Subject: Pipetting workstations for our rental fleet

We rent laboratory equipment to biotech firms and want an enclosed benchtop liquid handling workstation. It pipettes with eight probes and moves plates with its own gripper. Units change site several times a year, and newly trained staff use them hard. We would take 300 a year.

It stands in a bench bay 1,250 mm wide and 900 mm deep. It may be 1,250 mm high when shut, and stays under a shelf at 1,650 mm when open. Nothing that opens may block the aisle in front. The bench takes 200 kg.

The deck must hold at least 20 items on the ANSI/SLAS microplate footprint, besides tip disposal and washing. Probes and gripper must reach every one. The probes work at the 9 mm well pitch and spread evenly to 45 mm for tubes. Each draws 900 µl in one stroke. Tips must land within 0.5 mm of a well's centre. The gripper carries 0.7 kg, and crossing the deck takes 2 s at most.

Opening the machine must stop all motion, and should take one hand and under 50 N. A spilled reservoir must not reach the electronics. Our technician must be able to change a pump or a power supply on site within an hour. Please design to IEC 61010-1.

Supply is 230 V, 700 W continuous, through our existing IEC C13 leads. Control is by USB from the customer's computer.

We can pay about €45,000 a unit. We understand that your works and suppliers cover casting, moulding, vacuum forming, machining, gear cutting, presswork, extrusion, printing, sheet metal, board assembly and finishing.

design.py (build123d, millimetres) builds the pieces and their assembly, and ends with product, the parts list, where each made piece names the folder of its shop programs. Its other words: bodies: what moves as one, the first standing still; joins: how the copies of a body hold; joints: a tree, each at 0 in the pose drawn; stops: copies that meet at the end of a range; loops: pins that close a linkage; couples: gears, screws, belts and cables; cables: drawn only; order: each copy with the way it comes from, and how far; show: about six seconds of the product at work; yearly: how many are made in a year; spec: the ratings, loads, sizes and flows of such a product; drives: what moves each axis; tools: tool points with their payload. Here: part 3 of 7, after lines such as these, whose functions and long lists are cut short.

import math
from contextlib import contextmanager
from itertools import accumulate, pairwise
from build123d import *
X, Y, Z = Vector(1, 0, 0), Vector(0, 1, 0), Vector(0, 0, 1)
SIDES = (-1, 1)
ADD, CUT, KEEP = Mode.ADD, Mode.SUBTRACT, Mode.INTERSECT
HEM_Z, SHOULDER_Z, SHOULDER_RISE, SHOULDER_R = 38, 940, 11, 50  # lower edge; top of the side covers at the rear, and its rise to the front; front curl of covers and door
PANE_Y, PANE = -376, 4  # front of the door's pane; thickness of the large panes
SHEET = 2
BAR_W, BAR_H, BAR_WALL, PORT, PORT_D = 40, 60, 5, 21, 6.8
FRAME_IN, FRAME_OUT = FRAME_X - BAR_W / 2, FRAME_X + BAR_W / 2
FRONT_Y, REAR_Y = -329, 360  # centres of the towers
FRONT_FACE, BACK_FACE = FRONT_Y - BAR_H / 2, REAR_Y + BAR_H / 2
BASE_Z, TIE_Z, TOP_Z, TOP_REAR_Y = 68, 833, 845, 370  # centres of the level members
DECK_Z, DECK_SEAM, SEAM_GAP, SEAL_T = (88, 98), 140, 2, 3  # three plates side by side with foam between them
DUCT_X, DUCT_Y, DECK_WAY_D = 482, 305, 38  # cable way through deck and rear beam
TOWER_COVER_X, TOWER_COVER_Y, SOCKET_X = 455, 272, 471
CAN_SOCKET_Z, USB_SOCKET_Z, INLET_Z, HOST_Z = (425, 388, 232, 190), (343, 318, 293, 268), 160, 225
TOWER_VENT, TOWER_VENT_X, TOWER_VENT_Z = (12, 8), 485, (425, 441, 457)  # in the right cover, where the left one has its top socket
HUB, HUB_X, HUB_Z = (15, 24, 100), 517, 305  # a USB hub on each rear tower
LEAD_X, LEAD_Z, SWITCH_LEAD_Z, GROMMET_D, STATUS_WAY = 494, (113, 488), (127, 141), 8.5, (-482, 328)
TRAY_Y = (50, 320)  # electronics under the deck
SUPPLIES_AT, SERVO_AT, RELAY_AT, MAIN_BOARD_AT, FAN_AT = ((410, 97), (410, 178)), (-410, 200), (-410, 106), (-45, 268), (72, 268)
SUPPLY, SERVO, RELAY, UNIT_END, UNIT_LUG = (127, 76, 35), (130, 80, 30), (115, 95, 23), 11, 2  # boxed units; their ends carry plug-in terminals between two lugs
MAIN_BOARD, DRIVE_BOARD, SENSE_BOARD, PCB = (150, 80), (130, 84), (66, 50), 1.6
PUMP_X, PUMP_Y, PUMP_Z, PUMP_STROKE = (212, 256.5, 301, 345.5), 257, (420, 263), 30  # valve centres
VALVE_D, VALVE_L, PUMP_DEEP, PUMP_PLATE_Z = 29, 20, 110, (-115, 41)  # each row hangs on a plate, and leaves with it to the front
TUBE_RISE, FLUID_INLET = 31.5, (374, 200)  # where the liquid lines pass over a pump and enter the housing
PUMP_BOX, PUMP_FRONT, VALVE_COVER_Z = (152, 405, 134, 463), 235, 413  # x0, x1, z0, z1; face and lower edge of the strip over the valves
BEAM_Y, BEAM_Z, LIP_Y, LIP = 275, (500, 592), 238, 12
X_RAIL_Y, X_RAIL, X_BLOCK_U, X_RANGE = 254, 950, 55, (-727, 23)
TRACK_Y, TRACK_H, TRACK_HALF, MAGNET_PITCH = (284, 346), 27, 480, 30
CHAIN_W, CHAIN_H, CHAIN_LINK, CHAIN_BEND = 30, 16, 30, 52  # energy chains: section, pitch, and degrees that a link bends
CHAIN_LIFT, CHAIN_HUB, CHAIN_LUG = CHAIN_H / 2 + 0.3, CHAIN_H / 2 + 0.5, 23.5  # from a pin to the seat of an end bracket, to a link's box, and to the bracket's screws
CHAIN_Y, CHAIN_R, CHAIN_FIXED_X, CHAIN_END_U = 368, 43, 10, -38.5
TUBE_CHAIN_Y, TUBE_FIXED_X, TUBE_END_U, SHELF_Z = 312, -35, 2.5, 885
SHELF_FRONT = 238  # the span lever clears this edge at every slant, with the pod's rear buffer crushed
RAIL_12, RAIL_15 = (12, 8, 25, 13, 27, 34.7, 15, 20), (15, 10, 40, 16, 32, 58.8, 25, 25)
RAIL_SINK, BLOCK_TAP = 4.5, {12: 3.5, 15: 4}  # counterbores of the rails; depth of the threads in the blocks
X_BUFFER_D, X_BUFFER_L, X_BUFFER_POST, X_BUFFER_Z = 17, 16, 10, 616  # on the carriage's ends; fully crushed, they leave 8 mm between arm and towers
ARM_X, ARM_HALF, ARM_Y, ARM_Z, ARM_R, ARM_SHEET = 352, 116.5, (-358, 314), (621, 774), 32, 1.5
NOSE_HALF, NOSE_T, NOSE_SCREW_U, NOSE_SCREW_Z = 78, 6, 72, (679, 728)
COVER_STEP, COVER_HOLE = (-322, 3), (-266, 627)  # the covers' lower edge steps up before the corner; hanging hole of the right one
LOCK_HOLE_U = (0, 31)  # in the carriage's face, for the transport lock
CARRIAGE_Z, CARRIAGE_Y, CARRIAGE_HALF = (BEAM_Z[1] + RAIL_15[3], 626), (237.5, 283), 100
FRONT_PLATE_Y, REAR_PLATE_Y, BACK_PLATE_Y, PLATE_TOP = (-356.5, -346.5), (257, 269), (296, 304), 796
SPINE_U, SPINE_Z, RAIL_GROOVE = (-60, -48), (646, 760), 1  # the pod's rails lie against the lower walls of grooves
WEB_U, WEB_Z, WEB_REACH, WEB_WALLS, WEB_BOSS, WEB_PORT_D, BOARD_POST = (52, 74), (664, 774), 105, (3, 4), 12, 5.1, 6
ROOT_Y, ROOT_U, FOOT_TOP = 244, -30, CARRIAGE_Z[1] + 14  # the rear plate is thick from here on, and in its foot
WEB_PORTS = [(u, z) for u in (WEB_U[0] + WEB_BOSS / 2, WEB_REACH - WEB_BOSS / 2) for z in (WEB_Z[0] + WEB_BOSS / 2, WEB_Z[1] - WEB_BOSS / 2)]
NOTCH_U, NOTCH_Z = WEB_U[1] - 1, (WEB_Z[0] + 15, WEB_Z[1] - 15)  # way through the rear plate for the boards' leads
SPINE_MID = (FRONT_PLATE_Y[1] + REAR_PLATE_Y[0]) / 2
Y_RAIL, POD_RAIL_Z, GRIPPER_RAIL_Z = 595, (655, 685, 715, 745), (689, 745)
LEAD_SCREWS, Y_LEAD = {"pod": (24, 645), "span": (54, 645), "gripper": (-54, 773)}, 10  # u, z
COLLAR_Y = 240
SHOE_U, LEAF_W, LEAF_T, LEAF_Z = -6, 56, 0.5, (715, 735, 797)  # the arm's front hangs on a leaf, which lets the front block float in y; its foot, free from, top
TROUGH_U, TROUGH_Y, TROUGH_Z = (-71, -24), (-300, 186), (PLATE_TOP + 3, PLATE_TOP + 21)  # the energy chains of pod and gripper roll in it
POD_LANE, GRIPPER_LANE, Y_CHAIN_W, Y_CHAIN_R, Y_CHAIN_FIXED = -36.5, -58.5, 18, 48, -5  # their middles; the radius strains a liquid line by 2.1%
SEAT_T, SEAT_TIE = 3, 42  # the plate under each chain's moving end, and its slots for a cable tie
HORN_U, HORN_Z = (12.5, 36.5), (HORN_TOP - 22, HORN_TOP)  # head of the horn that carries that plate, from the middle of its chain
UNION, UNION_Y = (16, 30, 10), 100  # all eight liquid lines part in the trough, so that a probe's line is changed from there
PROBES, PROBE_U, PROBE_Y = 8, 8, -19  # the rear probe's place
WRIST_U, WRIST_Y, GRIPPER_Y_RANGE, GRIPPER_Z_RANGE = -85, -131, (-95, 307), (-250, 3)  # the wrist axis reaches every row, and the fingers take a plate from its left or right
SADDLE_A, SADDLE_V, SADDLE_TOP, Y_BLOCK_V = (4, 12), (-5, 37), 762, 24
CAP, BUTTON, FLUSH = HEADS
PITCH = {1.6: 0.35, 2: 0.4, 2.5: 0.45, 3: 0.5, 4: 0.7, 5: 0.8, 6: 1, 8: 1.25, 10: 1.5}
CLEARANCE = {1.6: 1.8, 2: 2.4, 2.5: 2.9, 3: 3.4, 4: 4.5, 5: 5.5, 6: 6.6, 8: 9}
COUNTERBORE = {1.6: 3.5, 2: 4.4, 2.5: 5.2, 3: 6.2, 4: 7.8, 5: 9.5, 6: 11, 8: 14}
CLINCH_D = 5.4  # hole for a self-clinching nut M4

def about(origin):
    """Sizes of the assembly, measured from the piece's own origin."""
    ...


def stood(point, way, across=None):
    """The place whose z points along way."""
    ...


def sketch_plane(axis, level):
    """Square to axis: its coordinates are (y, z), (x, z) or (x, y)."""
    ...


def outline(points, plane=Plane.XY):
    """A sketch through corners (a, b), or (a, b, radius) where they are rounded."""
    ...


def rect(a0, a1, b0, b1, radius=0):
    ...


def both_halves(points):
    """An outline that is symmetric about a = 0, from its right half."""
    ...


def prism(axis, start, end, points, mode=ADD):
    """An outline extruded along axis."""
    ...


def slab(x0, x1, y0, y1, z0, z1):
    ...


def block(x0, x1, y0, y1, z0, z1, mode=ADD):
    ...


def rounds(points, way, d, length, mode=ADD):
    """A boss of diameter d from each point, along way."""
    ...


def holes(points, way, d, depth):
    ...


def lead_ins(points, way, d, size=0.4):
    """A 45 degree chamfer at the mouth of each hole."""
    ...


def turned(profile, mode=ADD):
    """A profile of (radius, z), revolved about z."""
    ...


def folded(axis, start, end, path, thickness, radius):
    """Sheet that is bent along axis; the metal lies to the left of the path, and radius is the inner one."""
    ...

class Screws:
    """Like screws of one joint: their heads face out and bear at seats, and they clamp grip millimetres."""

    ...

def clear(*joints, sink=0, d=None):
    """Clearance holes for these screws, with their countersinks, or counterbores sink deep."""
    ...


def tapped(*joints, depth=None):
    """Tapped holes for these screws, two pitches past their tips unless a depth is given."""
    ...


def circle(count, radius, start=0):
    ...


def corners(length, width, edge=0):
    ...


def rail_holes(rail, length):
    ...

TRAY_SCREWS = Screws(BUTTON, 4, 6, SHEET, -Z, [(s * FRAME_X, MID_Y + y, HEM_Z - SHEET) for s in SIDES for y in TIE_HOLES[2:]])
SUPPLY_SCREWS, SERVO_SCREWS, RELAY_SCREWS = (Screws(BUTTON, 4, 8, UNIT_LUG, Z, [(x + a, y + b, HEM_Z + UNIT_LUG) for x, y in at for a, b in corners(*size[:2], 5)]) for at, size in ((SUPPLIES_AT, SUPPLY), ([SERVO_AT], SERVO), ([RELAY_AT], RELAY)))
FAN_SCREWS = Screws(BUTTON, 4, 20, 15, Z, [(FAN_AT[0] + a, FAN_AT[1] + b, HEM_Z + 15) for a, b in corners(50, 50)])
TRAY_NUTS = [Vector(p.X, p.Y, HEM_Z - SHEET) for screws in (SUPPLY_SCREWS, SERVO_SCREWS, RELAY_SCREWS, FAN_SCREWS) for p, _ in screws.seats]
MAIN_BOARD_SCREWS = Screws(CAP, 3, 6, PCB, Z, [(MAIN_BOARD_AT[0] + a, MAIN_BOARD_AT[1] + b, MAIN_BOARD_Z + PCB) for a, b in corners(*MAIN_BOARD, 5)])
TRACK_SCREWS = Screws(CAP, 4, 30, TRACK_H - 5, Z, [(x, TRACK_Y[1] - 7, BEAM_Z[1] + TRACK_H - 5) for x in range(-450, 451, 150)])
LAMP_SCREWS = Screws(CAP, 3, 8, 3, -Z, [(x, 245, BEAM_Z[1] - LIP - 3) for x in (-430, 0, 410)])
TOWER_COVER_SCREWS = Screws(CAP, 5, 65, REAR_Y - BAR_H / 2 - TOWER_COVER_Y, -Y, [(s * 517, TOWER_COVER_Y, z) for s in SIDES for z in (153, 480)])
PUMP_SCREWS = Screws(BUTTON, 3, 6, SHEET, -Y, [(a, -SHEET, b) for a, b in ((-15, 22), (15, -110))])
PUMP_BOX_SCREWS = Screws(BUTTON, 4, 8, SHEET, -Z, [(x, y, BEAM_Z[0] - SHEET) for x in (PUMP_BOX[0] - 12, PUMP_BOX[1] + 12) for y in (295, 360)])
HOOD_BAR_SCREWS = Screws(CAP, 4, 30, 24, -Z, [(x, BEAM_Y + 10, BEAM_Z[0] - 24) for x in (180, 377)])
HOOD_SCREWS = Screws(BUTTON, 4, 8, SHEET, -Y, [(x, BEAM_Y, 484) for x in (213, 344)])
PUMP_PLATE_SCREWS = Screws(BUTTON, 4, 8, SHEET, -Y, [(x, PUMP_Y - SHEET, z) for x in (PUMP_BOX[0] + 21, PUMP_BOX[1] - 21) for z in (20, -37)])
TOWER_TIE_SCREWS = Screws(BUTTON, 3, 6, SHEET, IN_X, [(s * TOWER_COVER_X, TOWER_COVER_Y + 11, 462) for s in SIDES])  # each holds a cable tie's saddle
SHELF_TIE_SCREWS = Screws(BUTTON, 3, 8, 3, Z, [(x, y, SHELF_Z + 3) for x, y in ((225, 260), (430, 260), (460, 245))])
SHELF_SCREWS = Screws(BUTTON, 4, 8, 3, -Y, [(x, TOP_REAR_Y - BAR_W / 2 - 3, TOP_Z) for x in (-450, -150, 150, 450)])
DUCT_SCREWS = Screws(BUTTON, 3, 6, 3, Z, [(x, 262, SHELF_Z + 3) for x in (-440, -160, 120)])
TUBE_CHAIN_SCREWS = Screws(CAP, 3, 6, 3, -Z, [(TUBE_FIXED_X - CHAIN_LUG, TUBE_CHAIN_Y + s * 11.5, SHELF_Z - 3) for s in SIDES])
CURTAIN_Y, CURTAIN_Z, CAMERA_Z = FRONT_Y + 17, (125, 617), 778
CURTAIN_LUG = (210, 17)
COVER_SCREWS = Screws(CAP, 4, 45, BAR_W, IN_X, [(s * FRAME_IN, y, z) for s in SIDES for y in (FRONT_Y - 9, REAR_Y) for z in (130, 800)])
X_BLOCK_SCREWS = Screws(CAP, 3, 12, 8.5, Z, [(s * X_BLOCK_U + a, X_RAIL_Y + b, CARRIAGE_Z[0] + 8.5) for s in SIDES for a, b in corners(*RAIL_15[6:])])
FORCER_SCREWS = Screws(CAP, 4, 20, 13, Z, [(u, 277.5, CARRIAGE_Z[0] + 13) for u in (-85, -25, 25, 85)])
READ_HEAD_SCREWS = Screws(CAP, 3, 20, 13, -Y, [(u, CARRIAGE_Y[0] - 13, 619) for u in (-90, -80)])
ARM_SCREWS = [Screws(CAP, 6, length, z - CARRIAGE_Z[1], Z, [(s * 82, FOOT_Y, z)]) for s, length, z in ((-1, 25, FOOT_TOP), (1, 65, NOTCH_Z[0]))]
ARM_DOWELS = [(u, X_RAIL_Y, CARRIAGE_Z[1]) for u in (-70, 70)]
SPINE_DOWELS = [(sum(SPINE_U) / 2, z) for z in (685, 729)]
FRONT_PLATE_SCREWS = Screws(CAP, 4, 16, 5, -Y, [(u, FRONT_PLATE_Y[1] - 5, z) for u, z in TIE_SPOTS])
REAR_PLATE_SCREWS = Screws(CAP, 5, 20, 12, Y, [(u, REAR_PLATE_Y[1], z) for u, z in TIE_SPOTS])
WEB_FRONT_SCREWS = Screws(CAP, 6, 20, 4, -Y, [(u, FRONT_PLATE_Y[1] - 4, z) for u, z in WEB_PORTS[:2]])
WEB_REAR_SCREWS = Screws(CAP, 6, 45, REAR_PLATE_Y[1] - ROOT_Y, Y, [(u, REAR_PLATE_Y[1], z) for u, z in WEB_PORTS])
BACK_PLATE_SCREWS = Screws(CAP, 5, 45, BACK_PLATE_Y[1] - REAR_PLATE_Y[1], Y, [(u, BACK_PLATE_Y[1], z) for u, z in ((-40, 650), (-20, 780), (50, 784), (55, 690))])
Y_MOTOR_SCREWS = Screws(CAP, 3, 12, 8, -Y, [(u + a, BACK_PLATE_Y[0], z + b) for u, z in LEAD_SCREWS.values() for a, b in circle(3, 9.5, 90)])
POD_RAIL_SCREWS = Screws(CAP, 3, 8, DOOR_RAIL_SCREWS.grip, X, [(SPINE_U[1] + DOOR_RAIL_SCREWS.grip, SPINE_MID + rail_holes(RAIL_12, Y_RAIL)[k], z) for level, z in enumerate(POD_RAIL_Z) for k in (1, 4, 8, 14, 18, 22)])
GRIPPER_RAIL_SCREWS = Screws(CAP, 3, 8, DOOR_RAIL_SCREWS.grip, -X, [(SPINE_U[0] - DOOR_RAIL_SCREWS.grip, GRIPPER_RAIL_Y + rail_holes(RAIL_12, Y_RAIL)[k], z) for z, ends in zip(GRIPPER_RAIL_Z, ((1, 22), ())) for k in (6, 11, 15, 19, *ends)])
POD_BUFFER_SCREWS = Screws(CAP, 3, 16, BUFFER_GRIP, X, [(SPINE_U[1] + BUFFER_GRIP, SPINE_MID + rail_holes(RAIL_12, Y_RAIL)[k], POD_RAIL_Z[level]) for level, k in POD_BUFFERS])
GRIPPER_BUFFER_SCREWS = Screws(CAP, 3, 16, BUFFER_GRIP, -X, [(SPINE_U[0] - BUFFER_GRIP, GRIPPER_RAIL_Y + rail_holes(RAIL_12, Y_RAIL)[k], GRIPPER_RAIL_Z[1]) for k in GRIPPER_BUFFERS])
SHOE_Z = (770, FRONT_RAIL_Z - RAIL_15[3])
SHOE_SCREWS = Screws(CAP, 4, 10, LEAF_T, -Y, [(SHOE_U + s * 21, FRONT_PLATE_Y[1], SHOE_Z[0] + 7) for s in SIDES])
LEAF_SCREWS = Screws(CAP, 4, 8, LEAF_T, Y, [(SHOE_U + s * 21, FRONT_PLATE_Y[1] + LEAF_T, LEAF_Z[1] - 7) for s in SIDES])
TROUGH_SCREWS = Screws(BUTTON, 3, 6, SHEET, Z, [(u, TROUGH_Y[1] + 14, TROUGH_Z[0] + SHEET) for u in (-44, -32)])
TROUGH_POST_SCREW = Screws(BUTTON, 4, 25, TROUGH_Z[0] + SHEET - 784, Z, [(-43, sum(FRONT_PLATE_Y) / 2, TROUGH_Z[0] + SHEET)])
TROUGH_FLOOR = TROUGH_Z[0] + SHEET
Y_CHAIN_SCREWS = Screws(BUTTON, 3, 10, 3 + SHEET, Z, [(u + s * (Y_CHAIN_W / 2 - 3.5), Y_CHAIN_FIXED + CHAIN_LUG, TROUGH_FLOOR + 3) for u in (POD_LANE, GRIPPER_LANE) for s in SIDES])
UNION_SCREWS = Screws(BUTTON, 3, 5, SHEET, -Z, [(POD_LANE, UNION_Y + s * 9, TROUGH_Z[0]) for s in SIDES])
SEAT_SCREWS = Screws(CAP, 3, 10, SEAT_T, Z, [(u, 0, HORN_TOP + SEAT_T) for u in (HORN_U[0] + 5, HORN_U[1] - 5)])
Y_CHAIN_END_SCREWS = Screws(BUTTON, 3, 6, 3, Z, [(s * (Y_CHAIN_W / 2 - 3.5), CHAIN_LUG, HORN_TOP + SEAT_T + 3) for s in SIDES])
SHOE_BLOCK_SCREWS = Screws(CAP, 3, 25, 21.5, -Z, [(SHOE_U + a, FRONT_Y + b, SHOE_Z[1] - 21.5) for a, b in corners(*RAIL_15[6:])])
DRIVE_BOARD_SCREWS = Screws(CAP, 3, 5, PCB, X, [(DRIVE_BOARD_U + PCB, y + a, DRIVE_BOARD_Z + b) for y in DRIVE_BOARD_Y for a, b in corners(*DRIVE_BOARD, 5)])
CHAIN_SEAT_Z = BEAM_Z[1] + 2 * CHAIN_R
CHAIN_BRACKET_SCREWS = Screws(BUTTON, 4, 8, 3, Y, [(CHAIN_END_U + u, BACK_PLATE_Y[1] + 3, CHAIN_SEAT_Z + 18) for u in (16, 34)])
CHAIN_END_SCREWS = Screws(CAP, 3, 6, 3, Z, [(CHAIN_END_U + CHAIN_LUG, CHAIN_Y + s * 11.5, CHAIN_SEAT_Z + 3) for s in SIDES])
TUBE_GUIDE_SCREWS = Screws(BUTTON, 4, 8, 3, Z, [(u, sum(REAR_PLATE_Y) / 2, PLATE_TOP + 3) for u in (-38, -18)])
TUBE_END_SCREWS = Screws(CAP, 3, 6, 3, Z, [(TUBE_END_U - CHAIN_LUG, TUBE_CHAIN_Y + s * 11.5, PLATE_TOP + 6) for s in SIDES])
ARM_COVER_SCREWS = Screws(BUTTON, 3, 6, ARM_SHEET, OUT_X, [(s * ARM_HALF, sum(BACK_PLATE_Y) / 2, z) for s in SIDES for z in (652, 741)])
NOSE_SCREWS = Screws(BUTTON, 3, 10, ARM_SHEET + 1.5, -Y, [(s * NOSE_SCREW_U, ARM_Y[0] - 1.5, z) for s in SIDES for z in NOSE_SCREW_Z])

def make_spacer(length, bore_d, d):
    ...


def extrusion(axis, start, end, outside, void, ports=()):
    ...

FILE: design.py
def make_x_buffer_stud():
    with BuildPart() as post:
        turned([(0, 10), (1.6, 10), (2, 9.6), (2, 0), (3.5, 0), (3.5, -X_BUFFER_POST), (6.5, -X_BUFFER_POST), (6.5, -X_BUFFER_POST - 1.5), (0, -X_BUFFER_POST - 1.5)])
        prism(Z, -4, 0, circle(6, 4.6))
    return post.part


def make_x_buffer():  # takes the 3.6 J of the coasting arm in 5.5 mm
    r, back, face = X_BUFFER_D / 2, -X_BUFFER_POST, -X_BUFFER_POST - X_BUFFER_L
    with BuildPart() as buffer:
        turned([(0, face), (r - 2, face), (r, face + 3), (r, back), (6.5, back), (6.5, back - 1.5), (0, back - 1.5)])
    return buffer.part


def make_tie_mount(tapped_d=3):  # its back lies on z = 0
    with BuildPart() as mount:
        prism(Z, 0, 10, rect(-6, 6, -6, 6, 2))
        block(-2.5, 2.5, -6, 6, 7, 8.5, CUT)
        if tapped_d:
            holes([(0, 0, 0)], Z, tapped_d, 6)
    return mount.part


def make_rail_buffer_bush():  # stands in a counterbore of the rail
    with BuildPart() as bush:
        turned([(1.7, 0), (3, 0), (3, RAIL_SINK), (4, RAIL_SINK), (4, 9), (3, 9), (3, 6), (1.7, 6)])
    return bush.part


def make_rail_buffer(d):
    with BuildPart() as ring:
        turned(rect(4, d / 2, RAIL_SINK, 9))
    return ring.part


def make_rail(rail, length):
    width, height = rail[:2]
    with BuildPart() as bar:
        prism(X, -length / 2, length / 2, both_halves([(width / 2, 0), (width / 2, 0.45 * height), (width / 2 - 1, 0.58 * height), (width / 2 - 1, 0.68 * height), (width / 2, 0.8 * height), (width / 2, height)]))
        clear(Screws(CAP, 3, 8, height - RAIL_SINK, Z, [(x, 0, height - RAIL_SINK) for x in rail_holes(rail, length)]), sink=RAIL_SINK, d=3.5)
    return bar.part


def block_screws(rail):
    return Screws(CAP, 3, BLOCK_TAP[rail[0]] - 2 * PITCH[3], 0, Z, [(a, b, rail[3]) for a, b in corners(*rail[6:])])


def make_rail_block(rail):
    width, height, _, top, wide, long = rail[:6]
    with BuildPart() as carriage:
        block(6.5 - long / 2, long / 2 - 6.5, -wide / 2, wide / 2, top / 4, top)
        block(-long / 2, long / 2, 0.4 - wide / 2, wide / 2 - 0.4, top / 4, top - 0.5)  # end caps with wipers
        half = width / 2 + 0.05
        prism(X, -long / 2, long / 2, both_halves([(half, 0), (half, 0.46 * height), (half - 1, 0.59 * height), (half - 1, 0.67 * height), (half, 0.79 * height), (half, height + 0.05)]), CUT)
        tapped(block_screws(rail))
    return carriage.part


TRACK_AT = (0, TRACK_Y[0], BEAM_Z[1])


def make_magnet_track():
    (y0, y1), z = TRACK_Y, BEAM_Z[1]
    with BuildPart() as track, about(TRACK_AT):
        block(-TRACK_HALF, TRACK_HALF, y0, y1, z, z + TRACK_H)
        block(-TRACK_HALF, TRACK_HALF, y0, y1 - 14, z + 8, z + TRACK_H - 8, CUT)
        add([slab(x + 3, x + MAGNET_PITCH - 3, y0 + 1, y1 - 16, h, h + 2.5) for x in range(-TRACK_HALF, TRACK_HALF, MAGNET_PITCH) for h in (z + 8, z + TRACK_H - 10.5)])
        clear(TRACK_SCREWS, d=5.3)
        holes([p for p, _ in TRACK_SCREWS.seats], Z, 8.5, 5)
    return track.part


FORCER_AT = (0, CARRIAGE_Y[1], CARRIAGE_Z[0])


def make_forcer():
    middle = BEAM_Z[1] + TRACK_H / 2
    with BuildPart() as forcer, about(FORCER_AT):
        block(-92, 92, 272, CARRIAGE_Y[1], BEAM_Z[1] + 3, CARRIAGE_Z[0])
        block(-92, 92, CARRIAGE_Y[1], TRACK_Y[1] - 16, middle - 2.3, middle + 2.3)
        tapped(FORCER_SCREWS)
    return forcer.part


def make_scale_tape():
    with BuildPart() as tape:
        block(-490, 490, -0.3, 0, -4, 4)
    return tape.part


READ_HEAD_AT = (-85, CARRIAGE_Y[0], CARRIAGE_Z[1])


def make_read_head():
    with BuildPart() as head, about(READ_HEAD_AT):
        prism(Y, CARRIAGE_Y[0] - 13, CARRIAGE_Y[0], rect(-96, -74, BEAM_Z[1] + 2, CARRIAGE_Z[1] - 1, 1.5))
        block(-94, -76, CARRIAGE_Y[0] - 8, CARRIAGE_Y[0] - 0.5, BEAM_Z[1] - 10, BEAM_Z[1] + 2)
        clear(READ_HEAD_SCREWS)
    return head.part


LAMP_AT = (0, 258, BEAM_Z[1] - LIP)


def make_deck_lamp():
    z = LAMP_AT[2]
    with BuildPart() as lamp, about(LAMP_AT):
        prism(X, -462, 432, [(250, z - 7), (266, z - 7), (266, z - 19, 6), (250, z - 19, 6)])
        add([slab(p.X - 6, p.X + 6, y0, 264, z - low, z) for p, _ in LAMP_SCREWS.seats for y0, low in ((240, 3), (250, 7))])
        for p, _ in LAMP_SCREWS.seats:
            prism(Z, z - 3, z, rect(p.X - 3, p.X + 3, p.Y - 1.7, p.Y + 1.7, 1.7), CUT)
    return lamp.part


def chain_cheeks(x, way, outer, width):
    """The side plates round a chain's pin at x; the outer ones have the holes, the inner ones the pins."""
    h, w = CHAIN_H / 2, width / 2
    for s in SIDES:
        prism(Y, s * (w - (1.5 if outer else 3.2)), s * (w - (0 if outer else 1.6)), [(x - way * h, -h, h), (x + way * CHAIN_HUB, -h), (x + way * CHAIN_HUB, h), (x - way * h, h, h)])
        rounds([(x, s * (w - 1.6), 0)], Y * s, 5.2 if outer else 5, 1.6, CUT if outer else ADD)


def chain_box(end, width):
    block(CHAIN_HUB, end, -width / 2, width / 2, -CHAIN_H / 2, CHAIN_H / 2)
    block(CHAIN_HUB, end, 3.2 - width / 2, width / 2 - 3.2, 1.5 - CHAIN_H / 2, CHAIN_H / 2 - 1.5, CUT)


def make_chain_link(width):
    with BuildPart() as link:
        chain_box(CHAIN_LINK - CHAIN_HUB, width)
        chain_cheeks(0, 1, True, width)
        chain_cheeks(CHAIN_LINK, -1, False, width)
    return link.part


def make_chain_end(moving, width):
    with BuildPart() as bracket:
        chain_box(CHAIN_LUG - 6, width)
        chain_cheeks(0, 1, moving, width)
        block(CHAIN_HUB + 2, CHAIN_LINK, -width / 2, width / 2, -CHAIN_LIFT, 3 - CHAIN_LIFT)
        holes([(CHAIN_LUG, s * (width / 2 - 3.5), -CHAIN_LIFT) for s in SIDES], Z, 3.4, 3)
    return bracket.part


class Chain:
    """An energy chain: in its own frame it leaves the fixed pin along -x, loops up by rise, and comes back to the pin that a slide moves; end is that pin's place along the slide."""

    def __init__(self, name, links, frame, rise, slide, way, end, on, to):
        self.name, self.links, self.frame, self.rise, self.slide, self.way, self.end, self.on, self.to = name, links, frame, rise, slide, way, end, on, to
        self.bodies = [f"{name} link {k + 1}" for k in range(links)]
        self.free = self.bodies[0], self.bodies[-2]
        self.pins = [frame * Pos(x, 0, z) * Rot(0, 180 + math.degrees(turn), 0) for (x, z), turn in zip(self.run(self.headings(0)), [*self.headings(0), math.pi])]

    def run(self, headings):
        return list(accumulate(headings, lambda p, turn: (p[0] - CHAIN_LINK * math.cos(turn), p[1] + CHAIN_LINK * math.sin(turn)), initial=(0, 0)))

    def headings(self, moved):
        reach, straight, radius = (self.way * (self.end + moved) - self.frame.position).dot(Plane(self.frame).x_dir), 0, self.rise / 2
        for _ in range(100):
            turns = [min(max(((k + 0.5) * CHAIN_LINK - straight) / radius, 0), math.pi) for k in range(self.links)]
            end = self.run(turns)[-1]
            straight, radius = straight + (end[0] - reach) / 4, radius * math.sqrt(self.rise / end[1])
        return turns

    def bends(self, moved):
        """Degrees at each pin when the slide has moved so far."""
        return [math.degrees(b - a) for a, b in pairwise([0, *self.headings(moved)])]


CABLE_CHAIN = Chain("cable chain", 19, Pos(CHAIN_FIXED_X, CHAIN_Y, BEAM_Z[1] + CHAIN_LIFT), 2 * CHAIN_R, "x", X, ARM_X + CHAIN_END_U, "frame", "arm")
TUBE_CHAIN = Chain("tube chain", 18, Pos(TUBE_FIXED_X, TUBE_CHAIN_Y, SHELF_Z - CHAIN_LIFT) * Rot(0, 180, 0), SHELF_Z - PLATE_TOP - 3 - 2 * CHAIN_LIFT, "x", X, ARM_X + TUBE_END_U, "frame", "arm")
POD_CHAIN, GRIPPER_CHAIN = (Chain(f"{name} chain", 13, stood((ARM_X + u, Y_CHAIN_FIXED, TROUGH_FLOOR + CHAIN_LIFT), Z, Y), 2 * Y_CHAIN_R, f"{name} y", Y, y, "arm", body)
                            for name, u, y, body in (("pod", POD_LANE, PROBE_Y, "blade 1"), ("gripper", GRIPPER_LANE, WRIST_Y + SADDLE_V[1] + 4, "saddle")))
CHAINS = (CABLE_CHAIN, TUBE_CHAIN, POD_CHAIN, GRIPPER_CHAIN)
SHELF_AT = (0, TOP_REAR_Y - BAR_W / 2, SHELF_Z)


def make_rear_shelf():
    with BuildPart() as shelf, about(SHELF_AT):
        folded(X, -505, 505, [(SHELF_AT[1], TOP_Z - 12), (SHELF_AT[1], SHELF_Z + 3), (SHELF_FRONT, SHELF_Z + 3)], 3, 3)
        clear(SHELF_SCREWS, DUCT_SCREWS, SHELF_TIE_SCREWS)
        tapped(TUBE_CHAIN_SCREWS, depth=3)
        holes([(*STATUS_WAY, SHELF_Z)], Z, GROMMET_D, 3)
    return shelf.part


CABLE_DUCT_AT = (0, 262, SHELF_Z)


def make_cable_duct():
    with BuildPart() as duct, about(CABLE_DUCT_AT):
        extrusion(X, -460, 160, rect(232, 292, SHELF_Z - 30, SHELF_Z), rect(235, 289, SHELF_Z - 27, SHELF_Z - 3))
        tapped(DUCT_SCREWS, depth=3)
    return duct.part


def tower_cover_at(side):
    return (side * TOWER_COVER_X, TOWER_COVER_Y, DECK_Z[1])


CAN_CUTOUT, USB_CUTOUT, INLET_CUTOUT, HOSE_CUTOUT = (11, 22), (11, 16), (27.5, 47.5), (16, 20)
INLET_PINS, INLET_SWITCH, PLUG_D = -13.5, 14, 12
COVER_EARTH_AT = Vector(TOWER_COVER_X + SHEET, 345, 205)
COVER_EARTH_SCREW = Screws(BUTTON, 4, 10, SHEET + 0.5, -X, [COVER_EARTH_AT - X * SHEET])


def can_levels(side):
    return CAN_SOCKET_Z[side > 0:]


def lead_ways(side):
    return [(side * LEAD_X, TOWER_COVER_Y, z) for z in (LEAD_Z if side < 0 else (LEAD_Z[0], *SWITCH_LEAD_Z))]


def make_tower_cover(side):
    path = [(side * (FRAME_IN - 1), BACK_FACE - 1), (side * TOWER_COVER_X, BACK_FACE - 1), (side * TOWER_COVER_X, TOWER_COVER_Y), (side * (FRAME_OUT - 5), TOWER_COVER_Y)]
    with BuildPart() as cover, about(tower_cover_at(side)):
        folded(Z, DECK_Z[1], BEAM_Z[0] - 1, path[::side], SHEET, SHEET)
        block(side * (FRAME_IN + 1), side * (FRAME_OUT - 5), TOWER_COVER_Y, TOWER_COVER_Y + SHEET, BEAM_Z[0] - 1, BEAM_Z[1])
        add([slab(side * SOCKET_X - w / 2, side * SOCKET_X + w / 2, TOWER_COVER_Y, TOWER_COVER_Y + SHEET, z - h / 2, z + h / 2) for (w, h), levels in ((CAN_CUTOUT, can_levels(side)), (USB_CUTOUT, USB_SOCKET_Z)) for z in levels], mode=CUT)
        block(side * TOWER_COVER_X, side * FRAME_IN, BACK_FACE - 10, BACK_FACE, DECK_Z[1], DECK_Z[1] + 7, CUT)  # slides over the grommet and the deck's earth lug
        clear(TOWER_COVER_SCREWS, TOWER_TIE_SCREWS)
        holes([(side * TOWER_COVER_X, REAR_Y, COVER_SCREWS.seats[0][0].Z)], X * side, PLUG_D, SHEET)  # way to the side cover's screw, closed by a plug
        holes(lead_ways(side), Y, GROMMET_D, SHEET)  # leads of light curtain, lamp, door switch and buttons
        if side > 0:  # IEC 60320 C14 inlet and the computer's socket
            add([slab(DUCT_X - w / 2, DUCT_X + w / 2, BACK_FACE - 5, BACK_FACE, z - h / 2, z + h / 2) for (w, h), z in ((INLET_CUTOUT, INLET_Z), (USB_CUTOUT, HOST_Z))], mode=CUT)
            clear(COVER_EARTH_SCREW)
            for z in TOWER_VENT_Z:
                prism(Y, TOWER_COVER_Y, TOWER_COVER_Y + SHEET, rect(TOWER_VENT_X - TOWER_VENT[0] / 2, TOWER_VENT_X + TOWER_VENT[0] / 2, z - TOWER_VENT[1] / 2, z + TOWER_VENT[1] / 2, 1), CUT)
    return cover.part


def make_tower_spacer():
    return make_spacer(REAR_Y - BAR_H / 2 - TOWER_COVER_Y - SHEET, 5.5, 12)


def make_panel_socket(cutout, depth, mouth, panel=SHEET):
    """A snap-in socket; the panel's face is z = 0 and the body lies behind it."""
    w, h = cutout[0] / 2 - 0.1, cutout[1] / 2 - 0.1
    with BuildPart() as socket:
        prism(Z, 0, 1.5, rect(-w - 2, w + 2, -h - 3, h + 3, 2))
        block(-w, w, -h, h, -depth, 0)
        for s in SIDES:
            prism(X, -w / 2, w / 2, [(s * h, -panel), (s * (h + 0.6), -panel), (s * h, -panel - 5)])
        prism(Z, 1.5 - mouth[2], 1.5, rect(-mouth[0] / 2, mouth[0] / 2, -mouth[1] / 2, mouth[1] / 2, 1), CUT)
    return socket.part


def make_can_socket():
    return make_panel_socket(CAN_CUTOUT, 14, (8.4, 17, 6))


def make_usb_socket():
    return make_panel_socket(USB_CUTOUT, 16, (5.2, 12.5, 9))


def make_fluid_inlet():
    return make_panel_socket(CAN_CUTOUT, 14, (7, 7, 9))


def make_host_socket():
    return make_panel_socket(USB_CUTOUT, 16, (7.8, 8.5, 9))


def make_waste_outlet():
    return make_panel_socket(HOSE_CUTOUT, 22, (11, 11, 15), PANE)


def make_usb_hub():  # its back lies on z = 0
    width, depth, length = HUB
    with BuildPart() as hub:
        prism(Z, 0, depth, rect(-width / 2, width / 2, -length / 2, length / 2, 2))
        block(-6, 6, -length / 2 - 10, length / 2 + 10, 0, 3)
        holes([(0, s * (length / 2 + 5), 0) for s in SIDES], Z, CLEARANCE[3], 3)
    return hub.part


def make_grommet(panel, hole=GROMMET_D, way=4.5, rim=1.5):
    r = hole / 2
    with BuildPart() as grommet:
        turned([(way / 2, -rim), (r + rim, -rim, 1), (r + rim, 0), (r, 0), (r, panel), (r + 0.65, panel), (r - 0.5, panel + 2), (way / 2, panel + 2)])
    return grommet.part


def make_ferrite():
    with BuildPart() as sleeve:
        turned([(2.6, -14), (8, -14, 2), (8, 14, 2), (2.6, 14)])
    return sleeve.part


def make_mains_inlet():  # IEC 60320 C14
    w, h, y = INLET_CUTOUT[0] / 2 - 0.1, INLET_CUTOUT[1] / 2 - 0.1, INLET_PINS
    pins = [(-7, y - 2), (7, y - 2), (0, y + 2)]
    with BuildPart() as inlet:
        prism(Z, 0, 3, rect(-15.5, 15.5, -25.75, 25.75, 2))
        block(-w, w, -h, h, -24, 0)
        for s in SIDES:
            prism(Y, -4, 4, [(s * w, -SHEET), (s * (w + 0.7), -SHEET), (s * w, -SHEET - 7)])
        prism(Z, -13.5, 3, both_halves([(12.3, y - 8.3), (12.3, y + 3.3), (7.3, y + 8.3)]), CUT)
        add([slab(a - 1, a + 1, b - 2, b + 2, -13.5, 1.5) for a, b in pins])
        add([slab(a - 0.4, a + 0.4, b - 2.4, b + 2.4, -32, -24) for a, b in pins + [(p, INLET_SWITCH + q) for p, q in corners(8, 7)]])  # tabs
        block(-9, 9, INLET_SWITCH - 6, INLET_SWITCH + 6, 3, 5.5)  # rocker
        block(-11.5, 11.5, -3.2, 3.8, 3, 3.5)  # fuse drawer
    return inlet.part


def make_inlet_boot():  # stretched by 6% over the inlet's body, and 10 mm longer than its tabs
    w, h, wall = INLET_CUTOUT[0] / 2 - 0.9, INLET_CUTOUT[1] / 2 - 0.9, 2
    with BuildPart() as boot:
        prism(Z, -42, -10, rect(-w - wall, w + wall, -h - wall, h + wall, wall))
        block(-w, w, -h, h, -42, -10, CUT)
    return boot.part


def make_blanking_plug():
    r = PLUG_D / 2 - 0.05
    with BuildPart() as plug:
        turned([(0, 1.2), (r + 1, 1.2), (r + 2, 0), (r, 0), (r, -SHEET), (r + 0.45, -SHEET), (r - 0.4, -7), (r - 1, -7), (r - 1, 0), (0, 0)])
        add([slab(-a, a, -b, b, -7, -0.5) for a, b in ((7, 1), (1, 7))], mode=CUT)
    return plug.part


def make_can_plug():
    with BuildPart() as plug:
        prism(Z, -4.5, 1.5, rect(-4.2, 4.2, -8.5, 8.5, 1))
        prism(X, -7.5, 7.5, both_halves([(16, 1.5), (16, 14, 3), (6, 34, 3)]))
    return plug.part


PUMP_BOX_AT, PUMP_PLATE_AT = (PUMP_BOX[0], PUMP_Y, BEAM_Z[0]), (PUMP_BOX[0], PUMP_Y, 0)
PUMP_NUTS = [p + (0, 2 * SHEET, z) for z in PUMP_Z for p, _ in PUMP_PLATE_SCREWS.seats]


def make_pump_housing():
    x0, x1, z0, z1 = PUMP_BOX
    with BuildPart() as housing, about(PUMP_BOX_AT):
        folded(Z, z0, z1 - SHEET, [(x0, BACK_FACE - 5), (x0, PUMP_Y), (x1, PUMP_Y), (x1, BACK_FACE - 5)], SHEET, SHEET)
        for s, x in ((-1, x0), (1, x1)):
            folded(Y, BEAM_Y + SHEET, BACK_FACE - 5, [(x + s * 22, BEAM_Z[0]), (x - s * SHEET, BEAM_Z[0]), (x - s * SHEET, z1 - 10)][::s], SHEET, SHEET)
        prism(Y, PUMP_Y, PUMP_Y + SHEET, rect(PUMP_X[0] - 25, PUMP_X[-1] + 25, PUMP_Z[1] + PUMP_PLATE_Z[0] - 1, z1 + 5, 2), CUT)
        holes(PUMP_NUTS, -Y, CLINCH_D, SHEET)
        y, z = FLUID_INLET
        block(x1 - SHEET, x1, y - CAN_CUTOUT[0] / 2, y + CAN_CUTOUT[0] / 2, z - CAN_CUTOUT[1] / 2, z + CAN_CUTOUT[1] / 2, CUT)
        clear(PUMP_BOX_SCREWS)
    return housing.part


def make_pump_plate():  # about the level of its valves
    (x0, x1, _, _), face, r = PUMP_BOX, PUMP_Y - SHEET, VALVE_D / 2 + 1
    with BuildPart() as plate, about(PUMP_PLATE_AT):
        folded(Z, PUMP_PLATE_Z[0], PUMP_PLATE_Z[1] - 0.5, [(x1, PUMP_FRONT), (x1, PUMP_Y), (x0, PUMP_Y), (x0, PUMP_FRONT)], SHEET, SHEET)
        for x in PUMP_X:
            prism(Y, face, PUMP_Y, [(x - r, -105, 2), (x + r, -105, 2), (x + r, r, r), (x - r, r, r)], CUT)
            holes([(x + p.X, face, p.Z) for p, _ in PUMP_SCREWS.seats], Y, 3.4, SHEET)
            holes([(x, face, TUBE_RISE)], Y, 7, SHEET)  # liquid lines
        clear(PUMP_PLATE_SCREWS)
    return plate.part


def make_pump_hood():
    x0, x1, z0, z1 = PUMP_BOX
    with BuildPart() as hood, about(PUMP_BOX_AT):
        folded(X, x0 + 3, x1 - 3, [(PUMP_FRONT + SHEET, VALVE_COVER_Z), (PUMP_FRONT + SHEET, z1 - SHEET), (BEAM_Y + SHEET, z1 - SHEET), (BEAM_Y + SHEET, BEAM_Z[0] - 1)], SHEET, SHEET)
        holes([(x, PUMP_FRONT, PUMP_Z[0]) for x in PUMP_X], Y, VALVE_D + 2, SHEET)
        clear(HOOD_SCREWS)
    return hood.part


def make_hood_bar():
    with BuildPart() as bar, about(PUMP_BOX_AT):
        block(PUMP_BOX[0] + 15, PUMP_BOX[1] - 15, BEAM_Y + SHEET, BEAM_Y + SHEET + 16, BEAM_Z[0] - 24, BEAM_Z[0])
        clear(HOOD_BAR_SCREWS)
        tapped(HOOD_SCREWS)
    return bar.part


SYRINGE_Y = -13


def make_pump_drive():  # about its valve's axis; stepper, lead screw and board lie inside
    with BuildPart() as pump:
        prism(Y, 0, PUMP_DEEP - 6, rect(-22, 22, -114, 27, 2))
        prism(Y, 0, 14, rect(-4.05, 4.05, -74 - PUMP_STROKE, -65.95, 4), CUT)
        block(-8, 8, PUMP_DEEP - 6, PUMP_DEEP, -10, 15)  # socket
        tapped(PUMP_SCREWS)
    return pump.part


def make_pump_valve():  # 1/4-28 flat-bottom ports
    with BuildPart() as valve:
        rounds([(0, 0, 0)], -Y, VALVE_D, VALVE_L)
        rounds([(s * 10, -VALVE_L, -3) for s in SIDES], -Y, 5.5, 1.5)
        rounds([(0, SYRINGE_Y, -12)], -Z, 13, 12)
    return valve.part


def make_syringe_barrel():  # 1 mL in 30 mm; barrels of 0.25 to 5 mL fit the same pump
    with BuildPart() as barrel:
        rounds([(0, SYRINGE_Y, -24)], -Z, 10, 39)
        holes([(0, SYRINGE_Y, -26)], -Z, 6.55, 37)
    return barrel.part


def make_syringe_plunger():
    with BuildPart() as plunger:
        rounds([(0, SYRINGE_Y, -26.5)], -Z, 6.5, 42)
        rounds([(0, SYRINGE_Y - 7, -70)], Y, 8, 33)
        rounds([(0, SYRINGE_Y - 7, -70)], -Y, 12, 4)
    return plunger.part


# ================================================================ Electrics of the frame
TRAY_AT = (0, TRAY_Y[0], HEM_Z)


def make_electronics_tray():
    y0, y1 = TRAY_Y
    with BuildPart() as tray, about(TRAY_AT):
        folded(X, 3 - FRAME_IN, FRAME_IN - 3, [(y0, HEM_Z + 16), (y0, HEM_Z - SHEET), (y1, HEM_Z - SHEET), (y1, HEM_Z + 16)], SHEET, SHEET)
        block(8 - FRAME_OUT, FRAME_OUT - 8, y0 + 10, y1 - 10, HEM_Z - SHEET, HEM_Z)
        clear(TRAY_SCREWS)
        holes(TRAY_NUTS, Z, CLINCH_D, SHEET)
        holes([(p.X, p.Y, HEM_Z) for p, _ in MAIN_BOARD_SCREWS.seats], -Z, 4.2, SHEET)
        holes([(EARTH_AT[0], EARTH_AT[1], HEM_Z)], -Z, 4.5, SHEET)
        for x, y, half in [(FAN_AT[0] + 9 * k, FAN_AT[1], 18) for k in range(-2, 3)] + [(s * x, y, 30) for s in SIDES for x in (483, 492) for _, y in SUPPLIES_AT]:  # air in and out
            prism(Z, HEM_Z - SHEET, HEM_Z, rect(x - 2.5, x + 2.5, y - half, y + half, 2.5), CUT)
    return tray.part


EARTH_AT = (452, 232)
EARTH_SCREW = Screws(BUTTON, 4, 10, SHEET, -Z, [(*EARTH_AT, HEM_Z - SHEET)])


def make_earth_terminal():
    with BuildPart() as terminal:
        block(-6, 6, -12, 12, 0, 10)
        holes([(0, 0, 0)], Z, 4, 10)
    return terminal.part


RING_TERMINAL_HOLE = 4.3  # hole in the ring
RING_TERMINAL_B = 8.5  # ring's outer diameter
RING_TERMINAL_T = 0.8  # ring thickness
RING_TERMINAL_F = 7.8  # from the stud's axis to the sleeve
RING_TERMINAL_H = 10.5  # sleeve length
RING_TERMINAL_BARREL = 4.0  # barrel's outer diameter; its bore is BARREL - 2 T
RING_TERMINAL_BARRELL = 4.8  # barrel length
RING_TERMINAL_SLEEVE = 4.9  # sleeve diameter before crimping


def make_ring_terminal_terminal():
    with BuildPart() as terminal:
        with BuildSketch():
            Circle(RING_TERMINAL_B / 2)
            with Locations((RING_TERMINAL_F / 2 - 0.1, 0)):
                Rectangle(RING_TERMINAL_F - 0.2, 0.85 * RING_TERMINAL_BARREL)  # the neck, which runs into the barrel
            Circle(RING_TERMINAL_HOLE / 2, mode=Mode.SUBTRACT)
        extrude(amount=RING_TERMINAL_T)
        with BuildSketch(Plane.YZ.offset(RING_TERMINAL_F - 0.8)):
            with Locations((0, RING_TERMINAL_BARREL / 2)):
                Circle(RING_TERMINAL_BARREL / 2)
                Circle(RING_TERMINAL_BARREL / 2 - RING_TERMINAL_T, mode=Mode.SUBTRACT)
        extrude(amount=RING_TERMINAL_BARRELL)
    return terminal.part


def make_ring_terminal_sleeve():
    with BuildPart() as sleeve:
        with BuildSketch(Plane.YZ.offset(RING_TERMINAL_F)):
            with Locations((0, RING_TERMINAL_BARREL / 2)):
                Circle(RING_TERMINAL_SLEEVE / 2)
                Circle(RING_TERMINAL_BARREL / 2 + 0.03, mode=Mode.SUBTRACT)
        extrude(amount=RING_TERMINAL_H)
        fillet(sleeve.edges().filter_by(GeomType.CIRCLE).group_by(Axis.X)[-1].sort_by(SortBy.RADIUS)[-1], 0.2)
    return sleeve.part


def make_unit(size, screws, at):
    """A boxed unit with vent grooves, whose low ends carry its terminals and its lugs."""
    (length, width, height), (x, y), z = size, at, HEM_Z
    with BuildPart() as unit, about((x, y, z)):
        block(x - length / 2, x + length / 2, y - width / 2, y + width / 2, z, z + UNIT_LUG)
        block(x - length / 2, x + length / 2, y - width / 2 + UNIT_END, y + width / 2 - UNIT_END, z, z + height - 12)
        block(x - length / 2 + UNIT_END, x + length / 2 - UNIT_END, y - width / 2, y + width / 2, z, z + height)
        add([slab(x + k, x + k + 3, y - width / 3, y + width / 3, z + height - 2, z + height) for k in range(-30, 30, 8)], mode=CUT)
        clear(screws)
    return unit.part


def make_power_supply():
    return make_unit(SUPPLY, SUPPLY_SCREWS, SUPPLIES_AT[0])


def make_x_servo_drive():
    return make_unit(SERVO, SERVO_SCREWS, SERVO_AT)


def make_safety_relay():
    return make_unit(RELAY, RELAY_SCREWS, RELAY_AT)


def make_fan():
    with BuildPart() as fan, about((*FAN_AT, HEM_Z)):
        x, y = FAN_AT
        prism(Z, HEM_Z, HEM_Z + 15, rect(x - 30, x + 30, y - 30, y + 30, 4))
        holes([(x, y, HEM_Z)], Z, 57, 15)
        rounds([(x, y, HEM_Z + 2)], Z, 26, 13)
        add([slab(x - 29, x + 29, y - 1.5, y + 1.5, HEM_Z + 12, HEM_Z + 15), slab(x - 1.5, x + 1.5, y - 29, y + 29, HEM_Z + 12, HEM_Z + 15)])
        clear(FAN_SCREWS)
    return fan.part


def make_board(size, edge):
    with BuildPart() as board:
        prism(Z, 0, PCB, rect(-size[0] / 2, size[0] / 2, -size[1] / 2, size[1] / 2))
        holes([(a, b, 0) for a, b in corners(*size, edge)], Z, 3.2, PCB)
    return board.part


def make_main_board():
    return make_board(MAIN_BOARD, 5)


def make_drive_board():
    return make_board(DRIVE_BOARD, 5)


def make_sense_board():
    return make_board(SENSE_BOARD, 4)


def make_light_curtain():  # its back lies on z = 0
    half = (CURTAIN_Z[1] - CURTAIN_Z[0]) / 2
    with BuildPart() as curtain:
        prism(X, -half, half, both_halves([(11, 0), (11, 16, 3), (6, 16), (6, 15)]))
        for s in SIDES:
            prism(Z, 0, 3, rect(s * CURTAIN_LUG[0] - 7, s * CURTAIN_LUG[0] + 7, 0, CURTAIN_LUG[1] + 6, 2))
        holes([(s * CURTAIN_LUG[0], CURTAIN_LUG[1], 0) for s in SIDES], Z, 4.5, 3)
    return curtain.part

CAMERA_PLACE = stood((4, 0, 17), Z.rotate(Axis.Y, -40), X.rotate(Axis.Y, -40))


def make_camera_mount():  # z points away from the tower, x to the outside
    with BuildPart() as mount:
        prism(Z, 0, 4, rect(-16, 14, -23, 23, 4))
        add(Plane(CAMERA_PLACE) * slab(-13, 13, -13, 13, -30, 0) & slab(-16, 14, -13, 13, 0, 40))
        holes([(0, s * 18, 0) for s in SIDES], Z, 3.4, 4)
    return mount.part


def make_camera():
    with BuildPart() as camera:
        prism(Z, 0, 10, rect(-12, 12, -12, 12, 2))
        turned([(0, 10), (6, 10), (6, 14), (8, 14), (8, 20), (6.5, 20), (0, 18.5)])
    return camera.part


# ================================================================ Arm
X_CARRIAGE_AT = (0, X_RAIL_Y, CARRIAGE_Z[0])


def make_x_carriage():
    with BuildPart() as carriage, about(X_CARRIAGE_AT):
        prism(Z, *CARRIAGE_Z, rect(-CARRIAGE_HALF, CARRIAGE_HALF, *CARRIAGE_Y, 2))
        clear(X_BLOCK_SCREWS, FORCER_SCREWS, sink=10)
        tapped(*ARM_SCREWS, READ_HEAD_SCREWS)
        holes([(u, CARRIAGE_Y[0], sum(CARRIAGE_Z) / 2) for u in LOCK_HOLE_U], Y, 4, 8)
        for s in SIDES:
            holes([(s * CARRIAGE_HALF, X_RAIL_Y, X_BUFFER_Z)], X * -s, 4, 12)
        holes(ARM_DOWELS, -Z, 3.98, 8)
        lead_ins(ARM_DOWELS, -Z, 3.98)
    return carriage.part


REAR_PLATE_AT = (0, REAR_PLATE_Y[0], CARRIAGE_Z[1])


def make_rear_plate():
    (y0, y1), z, (low, high) = REAR_PLATE_Y, CARRIAGE_Z[1], NOTCH_Z
    seats = [(u, y0, h) for u, h in LEAD_SCREWS.values()]
    with BuildPart() as plate, about(REAR_PLATE_AT):
        prism(Y, ROOT_Y, y1, [(-98, z), (WEB_REACH, z, 3), (WEB_REACH, low, 2), (NOTCH_U, low, 3.2), (NOTCH_U, high, 3.2), (WEB_REACH, high, 2), (WEB_REACH, WEB_Z[1], 2), (NOTCH_U, WEB_Z[1], 3.2), (NOTCH_U, PLATE_TOP, 4),
                              (-72, PLATE_TOP, 4), (-72, FOOT_TOP, 3.2), (-98, FOOT_TOP)])
        prism(Y, ROOT_Y, y0, [(-110, FOOT_TOP), (ROOT_U, FOOT_TOP, 5.2), (ROOT_U, PLATE_TOP + 10), (-110, PLATE_TOP + 10)], CUT)  # for the spine and its rails
        holes(seats[:2], -Y, 23, y0 - ROOT_Y)
        holes(seats, Y, 16.04, y1 - y0)
        lead_ins(seats, Y, 16.04)
        clear(REAR_PLATE_SCREWS, WEB_REAR_SCREWS, *ARM_SCREWS)
        holes([(p.X, p.Y, high) for p, _ in ARM_SCREWS[1].seats], Z, COUNTERBORE[6], WEB_Z[1] - high)  # way for the long screw
        for p, out in BACK_PLATE_SCREWS.seats:
            holes([(p.X, y1, p.Z)], -Y, 5, y1 - (y0 if p.X < ROOT_U else ROOT_Y))
        tapped(TUBE_GUIDE_SCREWS)
        holes([(u, y0, h) for u, h in SPINE_DOWELS], Y, 4.02, y1 - y0)
        lead_ins([(u, y0, h) for u, h in SPINE_DOWELS], Y, 4.02)
        holes(ARM_DOWELS, Z, 4.02, 6)
        lead_ins(ARM_DOWELS, Z, 4.02)
    return plate.part


FRONT_PLATE_AT = (0, FRONT_PLATE_Y[1], ARM_Z[0])


def make_front_plate():
    y0, y1 = FRONT_PLATE_Y
    with BuildPart() as plate, about(FRONT_PLATE_AT):
        prism(Y, y0, y1, rect(-84, 84, ARM_Z[0] + 1, 784, 3))
        seats = [(u, y1, z) for u, z in LEAD_SCREWS.values()]
        holes(seats, -Y, 13.02, 6)  # the front bearings 686 float
        holes(seats, -Y, 9.5, y1 - y0)
        lead_ins(seats, -Y, 13.02)
        prism(Y, y0, y1, rect(SHOE_U - LEAF_W / 2 - 2, SHOE_U + LEAF_W / 2 + 2, LEAF_Z[1], 800, 4), CUT)
        clear(FRONT_PLATE_SCREWS, WEB_FRONT_SCREWS, sink=6)
        tapped(NOSE_SCREWS, LEAF_SCREWS, depth=y1 - y0)
        tapped(TROUGH_POST_SCREW)
        holes([(u, y1, z) for u, z in SPINE_DOWELS], -Y, 4.02, y1 - y0)
        lead_ins([(u, y1, z) for u, z in SPINE_DOWELS], -Y, 4.02)
    return plate.part


BACK_PLATE_AT = (0, BACK_PLATE_Y[1], CARRIAGE_Z[1])


def make_back_plate():
    (y0, y1), half = BACK_PLATE_Y, ARM_HALF - ARM_SHEET
    with BuildPart() as plate, about(BACK_PLATE_AT):
        prism(Y, y0, y1, both_halves([(half, CARRIAGE_Z[1], 2), (half, ARM_Z[1] - 2, 2), (80, ARM_Z[1] - 2, 6), (72, 791, 4)]))
        holes([(u, y1, z) for u, z in LEAD_SCREWS.values()], -Y, 12.02, y1 - y0)  # pilots of the motors
        lead_ins([(u, y1, z) for u, z in LEAD_SCREWS.values()], -Y, 12.02)
        prism(Y, y0, y1, rect(70, 110, 672, 760, 8), CUT)
        clear(Y_MOTOR_SCREWS, BACK_PLATE_SCREWS)
        tapped(CHAIN_BRACKET_SCREWS, depth=y1 - y0)
        tapped(ARM_COVER_SCREWS)
    return plate.part


def make_plate_spacer():
    return make_spacer(BACK_PLATE_Y[0] - REAR_PLATE_Y[1], 5.5, 12)


SPINE_AT = (SPINE_U[0], SPINE_MID, SPINE_Z[0])


def make_spine():
    with BuildPart() as spine, about(SPINE_AT):
        block(SPINE_U[0], SPINE_U[1] + RAIL_GROOVE, FRONT_PLATE_Y[1], REAR_PLATE_Y[0], *SPINE_Z)
        add([slab(SPINE_U[1], SPINE_U[1] + RAIL_GROOVE, FRONT_PLATE_Y[1], REAR_PLATE_Y[0], z - RAIL_12[0] / 2, z + RAIL_12[0] / 2 + 0.5) for z in POD_RAIL_Z], mode=CUT)
        tapped(POD_RAIL_SCREWS, GRIPPER_RAIL_SCREWS, POD_BUFFER_SCREWS, GRIPPER_BUFFER_SCREWS, FRONT_PLATE_SCREWS, REAR_PLATE_SCREWS)
        for y, way in ((FRONT_PLATE_Y[1], Y), (REAR_PLATE_Y[0], -Y)):
            holes([(u, y, z) for u, z in SPINE_DOWELS], way, 3.98, 9)
    return spine.part


BOARD_WEB_AT = (WEB_U[0], SPINE_MID, WEB_Z[0])


def make_board_web():  # a push of 100 N at the arm's front moves it by less than 0.3 mm
    (u0, u1), (z0, z1), (thin, thick), (y0, y1) = WEB_U, WEB_Z, WEB_WALLS, (FRONT_PLATE_Y[1], ROOT_Y)
    mirrored = lambda half: [*half, *[(u, z0 + z1 - z, r) for u, z, r in half[::-1]]]
    tip, boss = WEB_REACH - WEB_BOSS, z0 + WEB_BOSS
    outside = mirrored([(u0, z0, 1), (WEB_REACH, z0, 1), (WEB_REACH, boss, 1), (tip, boss, 1), (tip, z0 + thick, 2), (u1, z0 + thick, 3)])
    void = mirrored([(u0 + thin, boss, 2), (u0 + WEB_BOSS, boss, 1), (u0 + WEB_BOSS, z0 + thick, 2), (u1 - thick, z0 + thick, 2)])
    with BuildPart() as web, about(BOARD_WEB_AT):
        extrusion(Y, y0, y1, outside, void)
        holes([(u, y0, z) for u, z in WEB_PORTS], Y, WEB_PORT_D, y1 - y0)
        tapped(WEB_FRONT_SCREWS, WEB_REAR_SCREWS)
        holes([(u1, p.Y, p.Z) for p, _ in DRIVE_BOARD_SCREWS.seats], -X, 3, thick)
    return web.part


SHOE_AT = (SHOE_U, FRONT_PLATE_Y[1], SHOE_Z[0])


def make_front_shoe():
    with BuildPart() as shoe, about(SHOE_AT):
        prism(Z, *SHOE_Z, rect(SHOE_U - LEAF_W / 2, SHOE_U + LEAF_W / 2, FRONT_PLATE_Y[1] + LEAF_T, FRONT_Y + 18, 2))
        clear(SHOE_BLOCK_SCREWS, sink=10)
        tapped(SHOE_SCREWS)
    return shoe.part


def make_float_leaf():  # 0.5 mm between the rails costs the blocks 16 N
    with BuildPart() as leaf, about(SHOE_AT):
        prism(Y, FRONT_PLATE_Y[1], FRONT_PLATE_Y[1] + LEAF_T, rect(SHOE_U - LEAF_W / 2, SHOE_U + LEAF_W / 2, LEAF_Z[0], LEAF_Z[2], 3))
        clear(SHOE_SCREWS, LEAF_SCREWS)
    return leaf.part


TROUGH_AT = (sum(TROUGH_U) / 2, 0, TROUGH_Z[0])


def make_harness_trough():  # also roofs the gripper's lead screw
    (u0, u1), (y0, y1), (z0, z1) = TROUGH_U, TROUGH_Y, TROUGH_Z
    with BuildPart() as trough, about(TROUGH_AT):
        folded(Y, y0, y1, [(u0, z1), (u0, z0), (u1, z0), (u1, z1)], SHEET, SHEET)
        block(u0 + 6, SHOE_U - LEAF_W / 2 - 3, FRONT_PLATE_Y[0], y0, z0, z0 + SHEET)
        block(-49, u1 - 4.5, y1, y1 + 22, z0, z0 + SHEET)
        clear(TROUGH_SCREWS, TROUGH_POST_SCREW, Y_CHAIN_SCREWS, UNION_SCREWS)
    return trough.part


def make_chain_seat():  # about its chain's pin; the gripper's lies upside down
    half, low = Y_CHAIN_W / 2 + 0.5, -SEAT_T / 2
    with BuildPart() as seat:
        prism(Z, low, -low, [(-half, 3, 2), (half + 0.5, 3, 2), (half + 0.5, -5, 2), (HORN_U[1], -5, 2), (HORN_U[1], 5, 2), (half, 22, 6), (half, SEAT_TIE + 6, 2), (-half, SEAT_TIE + 6, 2)])
        holes([(p.X, p.Y, low) for p, _ in SEAT_SCREWS.seats], Z, CLEARANCE[3], SEAT_T)
        holes([(p.X, p.Y, low) for p, _ in Y_CHAIN_END_SCREWS.seats], Z, 3, SEAT_T)
        for s in SIDES:
            prism(Z, low, -low, rect(s * half - 2.5, s * half + 2.5, SEAT_TIE - 2, SEAT_TIE + 2, 1), CUT)
    return seat.part


UNION_AT = (POD_LANE, UNION_Y, TROUGH_FLOOR)


def make_line_union():
    (width, length, height), (u, y, z) = UNION, UNION_AT
    with BuildPart() as union, about(UNION_AT):
        prism(Y, y - length / 2, y + length / 2, rect(u - width / 2, u + width / 2, z, z + height + 4, 1))
        tapped(UNION_SCREWS)
    return union.part


def arm_cover_at(side):
    return (side * ARM_HALF, ARM_Y[0], ARM_Z[0])


def make_arm_cover(side):
    path = [(side * (NOSE_SCREW_U - 8), ARM_Y[0]), (side * ARM_HALF, ARM_Y[0]), (side * ARM_HALF, ARM_Y[1])]
    with BuildPart() as cover, about(arm_cover_at(side)):
        folded(Z, *ARM_Z, path[::side], ARM_SHEET, ARM_R - ARM_SHEET)
        block(0, side * ARM_HALF, ARM_Y[0], COVER_STEP[0], ARM_Z[0], ARM_Z[0] + COVER_STEP[1], CUT)
        holes([(side * ARM_HALF, X_RAIL_Y, X_BUFFER_Z)], X * -side, X_BUFFER_D + 7, ARM_SHEET)
        if side > 0:
            holes([(ARM_HALF, *COVER_HOLE)], -X, 5.5, ARM_SHEET)
        clear(NOSE_SCREWS, ARM_COVER_SCREWS)
        for p, _ in ARM_COVER_SCREWS.seats[:2]:  # keyholes
            prism(X, side * (ARM_HALF - 2), side * ARM_HALF, rect(p.Y - 1.7, p.Y + 1.7, p.Z - 8, p.Z), CUT)
            holes([(side * ARM_HALF, p.Y, p.Z - 8)], X * -side, 6.5, 2)
    return cover.part


NOSE_AT = (0, ARM_Y[0], ARM_Z[0])


def make_arm_nose():
    y, bevel = ARM_Y[0], 19
    with BuildPart() as nose, about(NOSE_AT):
        add(Solid.make_loft([outline(rect(k - NOSE_HALF, NOSE_HALF - k, ARM_Z[0] + k, 784 - k), sketch_plane(Y, level)).face().outer_wire() for k, level in ((0, y), (0, y - 1.5), (bevel, y - NOSE_T))], ruled=True))
        block(9 - NOSE_SCREW_U, NOSE_SCREW_U - 9, y, y + ARM_SHEET, ARM_Z[0], 784)
        block(-50, 50, y + ARM_SHEET, y - NOSE_T + 2.5, ARM_Z[0] + 28, 784 - 28, CUT)
        clear(NOSE_SCREWS, sink=NOSE_T)
    return nose.part


CHAIN_BRACKET_AT = (CHAIN_END_U + CHAIN_HUB, BACK_PLATE_Y[1], CHAIN_SEAT_Z)


def make_chain_bracket():
    u, y, z = CHAIN_BRACKET_AT
    with BuildPart() as bracket, about(CHAIN_BRACKET_AT):
        folded(X, u, u + 34, [(y, z + 26), (y, z - 3), (CHAIN_Y + CHAIN_W / 2 + 3, z - 3)], 3, 3)
        clear(CHAIN_BRACKET_SCREWS)
        tapped(CHAIN_END_SCREWS, depth=3)
    return bracket.part


TUBE_GUIDE_AT = (-56, REAR_PLATE_Y[0], PLATE_TOP)


def make_tube_guide():
    u, _, z = TUBE_GUIDE_AT
    with BuildPart() as guide, about(TUBE_GUIDE_AT):
        folded(Y, 190, TUBE_CHAIN_Y + CHAIN_W / 2 + 3, [(u, z + 34), (u, z), (TUBE_END_U - CHAIN_HUB, z)], 3, 3)
        prism(Z, z, z + 3, rect(TROUGH_U[1] - 2, 10, 180, 225, 3), CUT)  # way for the rear blade's horn
        clear(TUBE_GUIDE_SCREWS)
        tapped(TUBE_END_SCREWS, TROUGH_SCREWS, depth=3)
    return guide.part


# The three Y drives: z runs to the rear from the front of the collar
COLLAR_L = REAR_PLATE_Y[1] - COLLAR_Y
SCREW_L = COLLAR_Y - FRONT_PLATE_Y[1]


def make_screw_collar():  # holds the fixed pair of bearings 686
    step = REAR_PLATE_Y[0] - COLLAR_Y
    with BuildPart() as collar:
        turned([(6.8, 0), (10, 0), (11, 1), (11, step), (8, step), (8, COLLAR_L - 0.5), (7.5, COLLAR_L), (6.8, COLLAR_L), (6.495, COLLAR_L - 0.3), (6.495, COLLAR_L - 5), (5.5, COLLAR_L - 5), (5.5, 5), (6.495, 5), (6.495, 0.3)])
    return collar.part
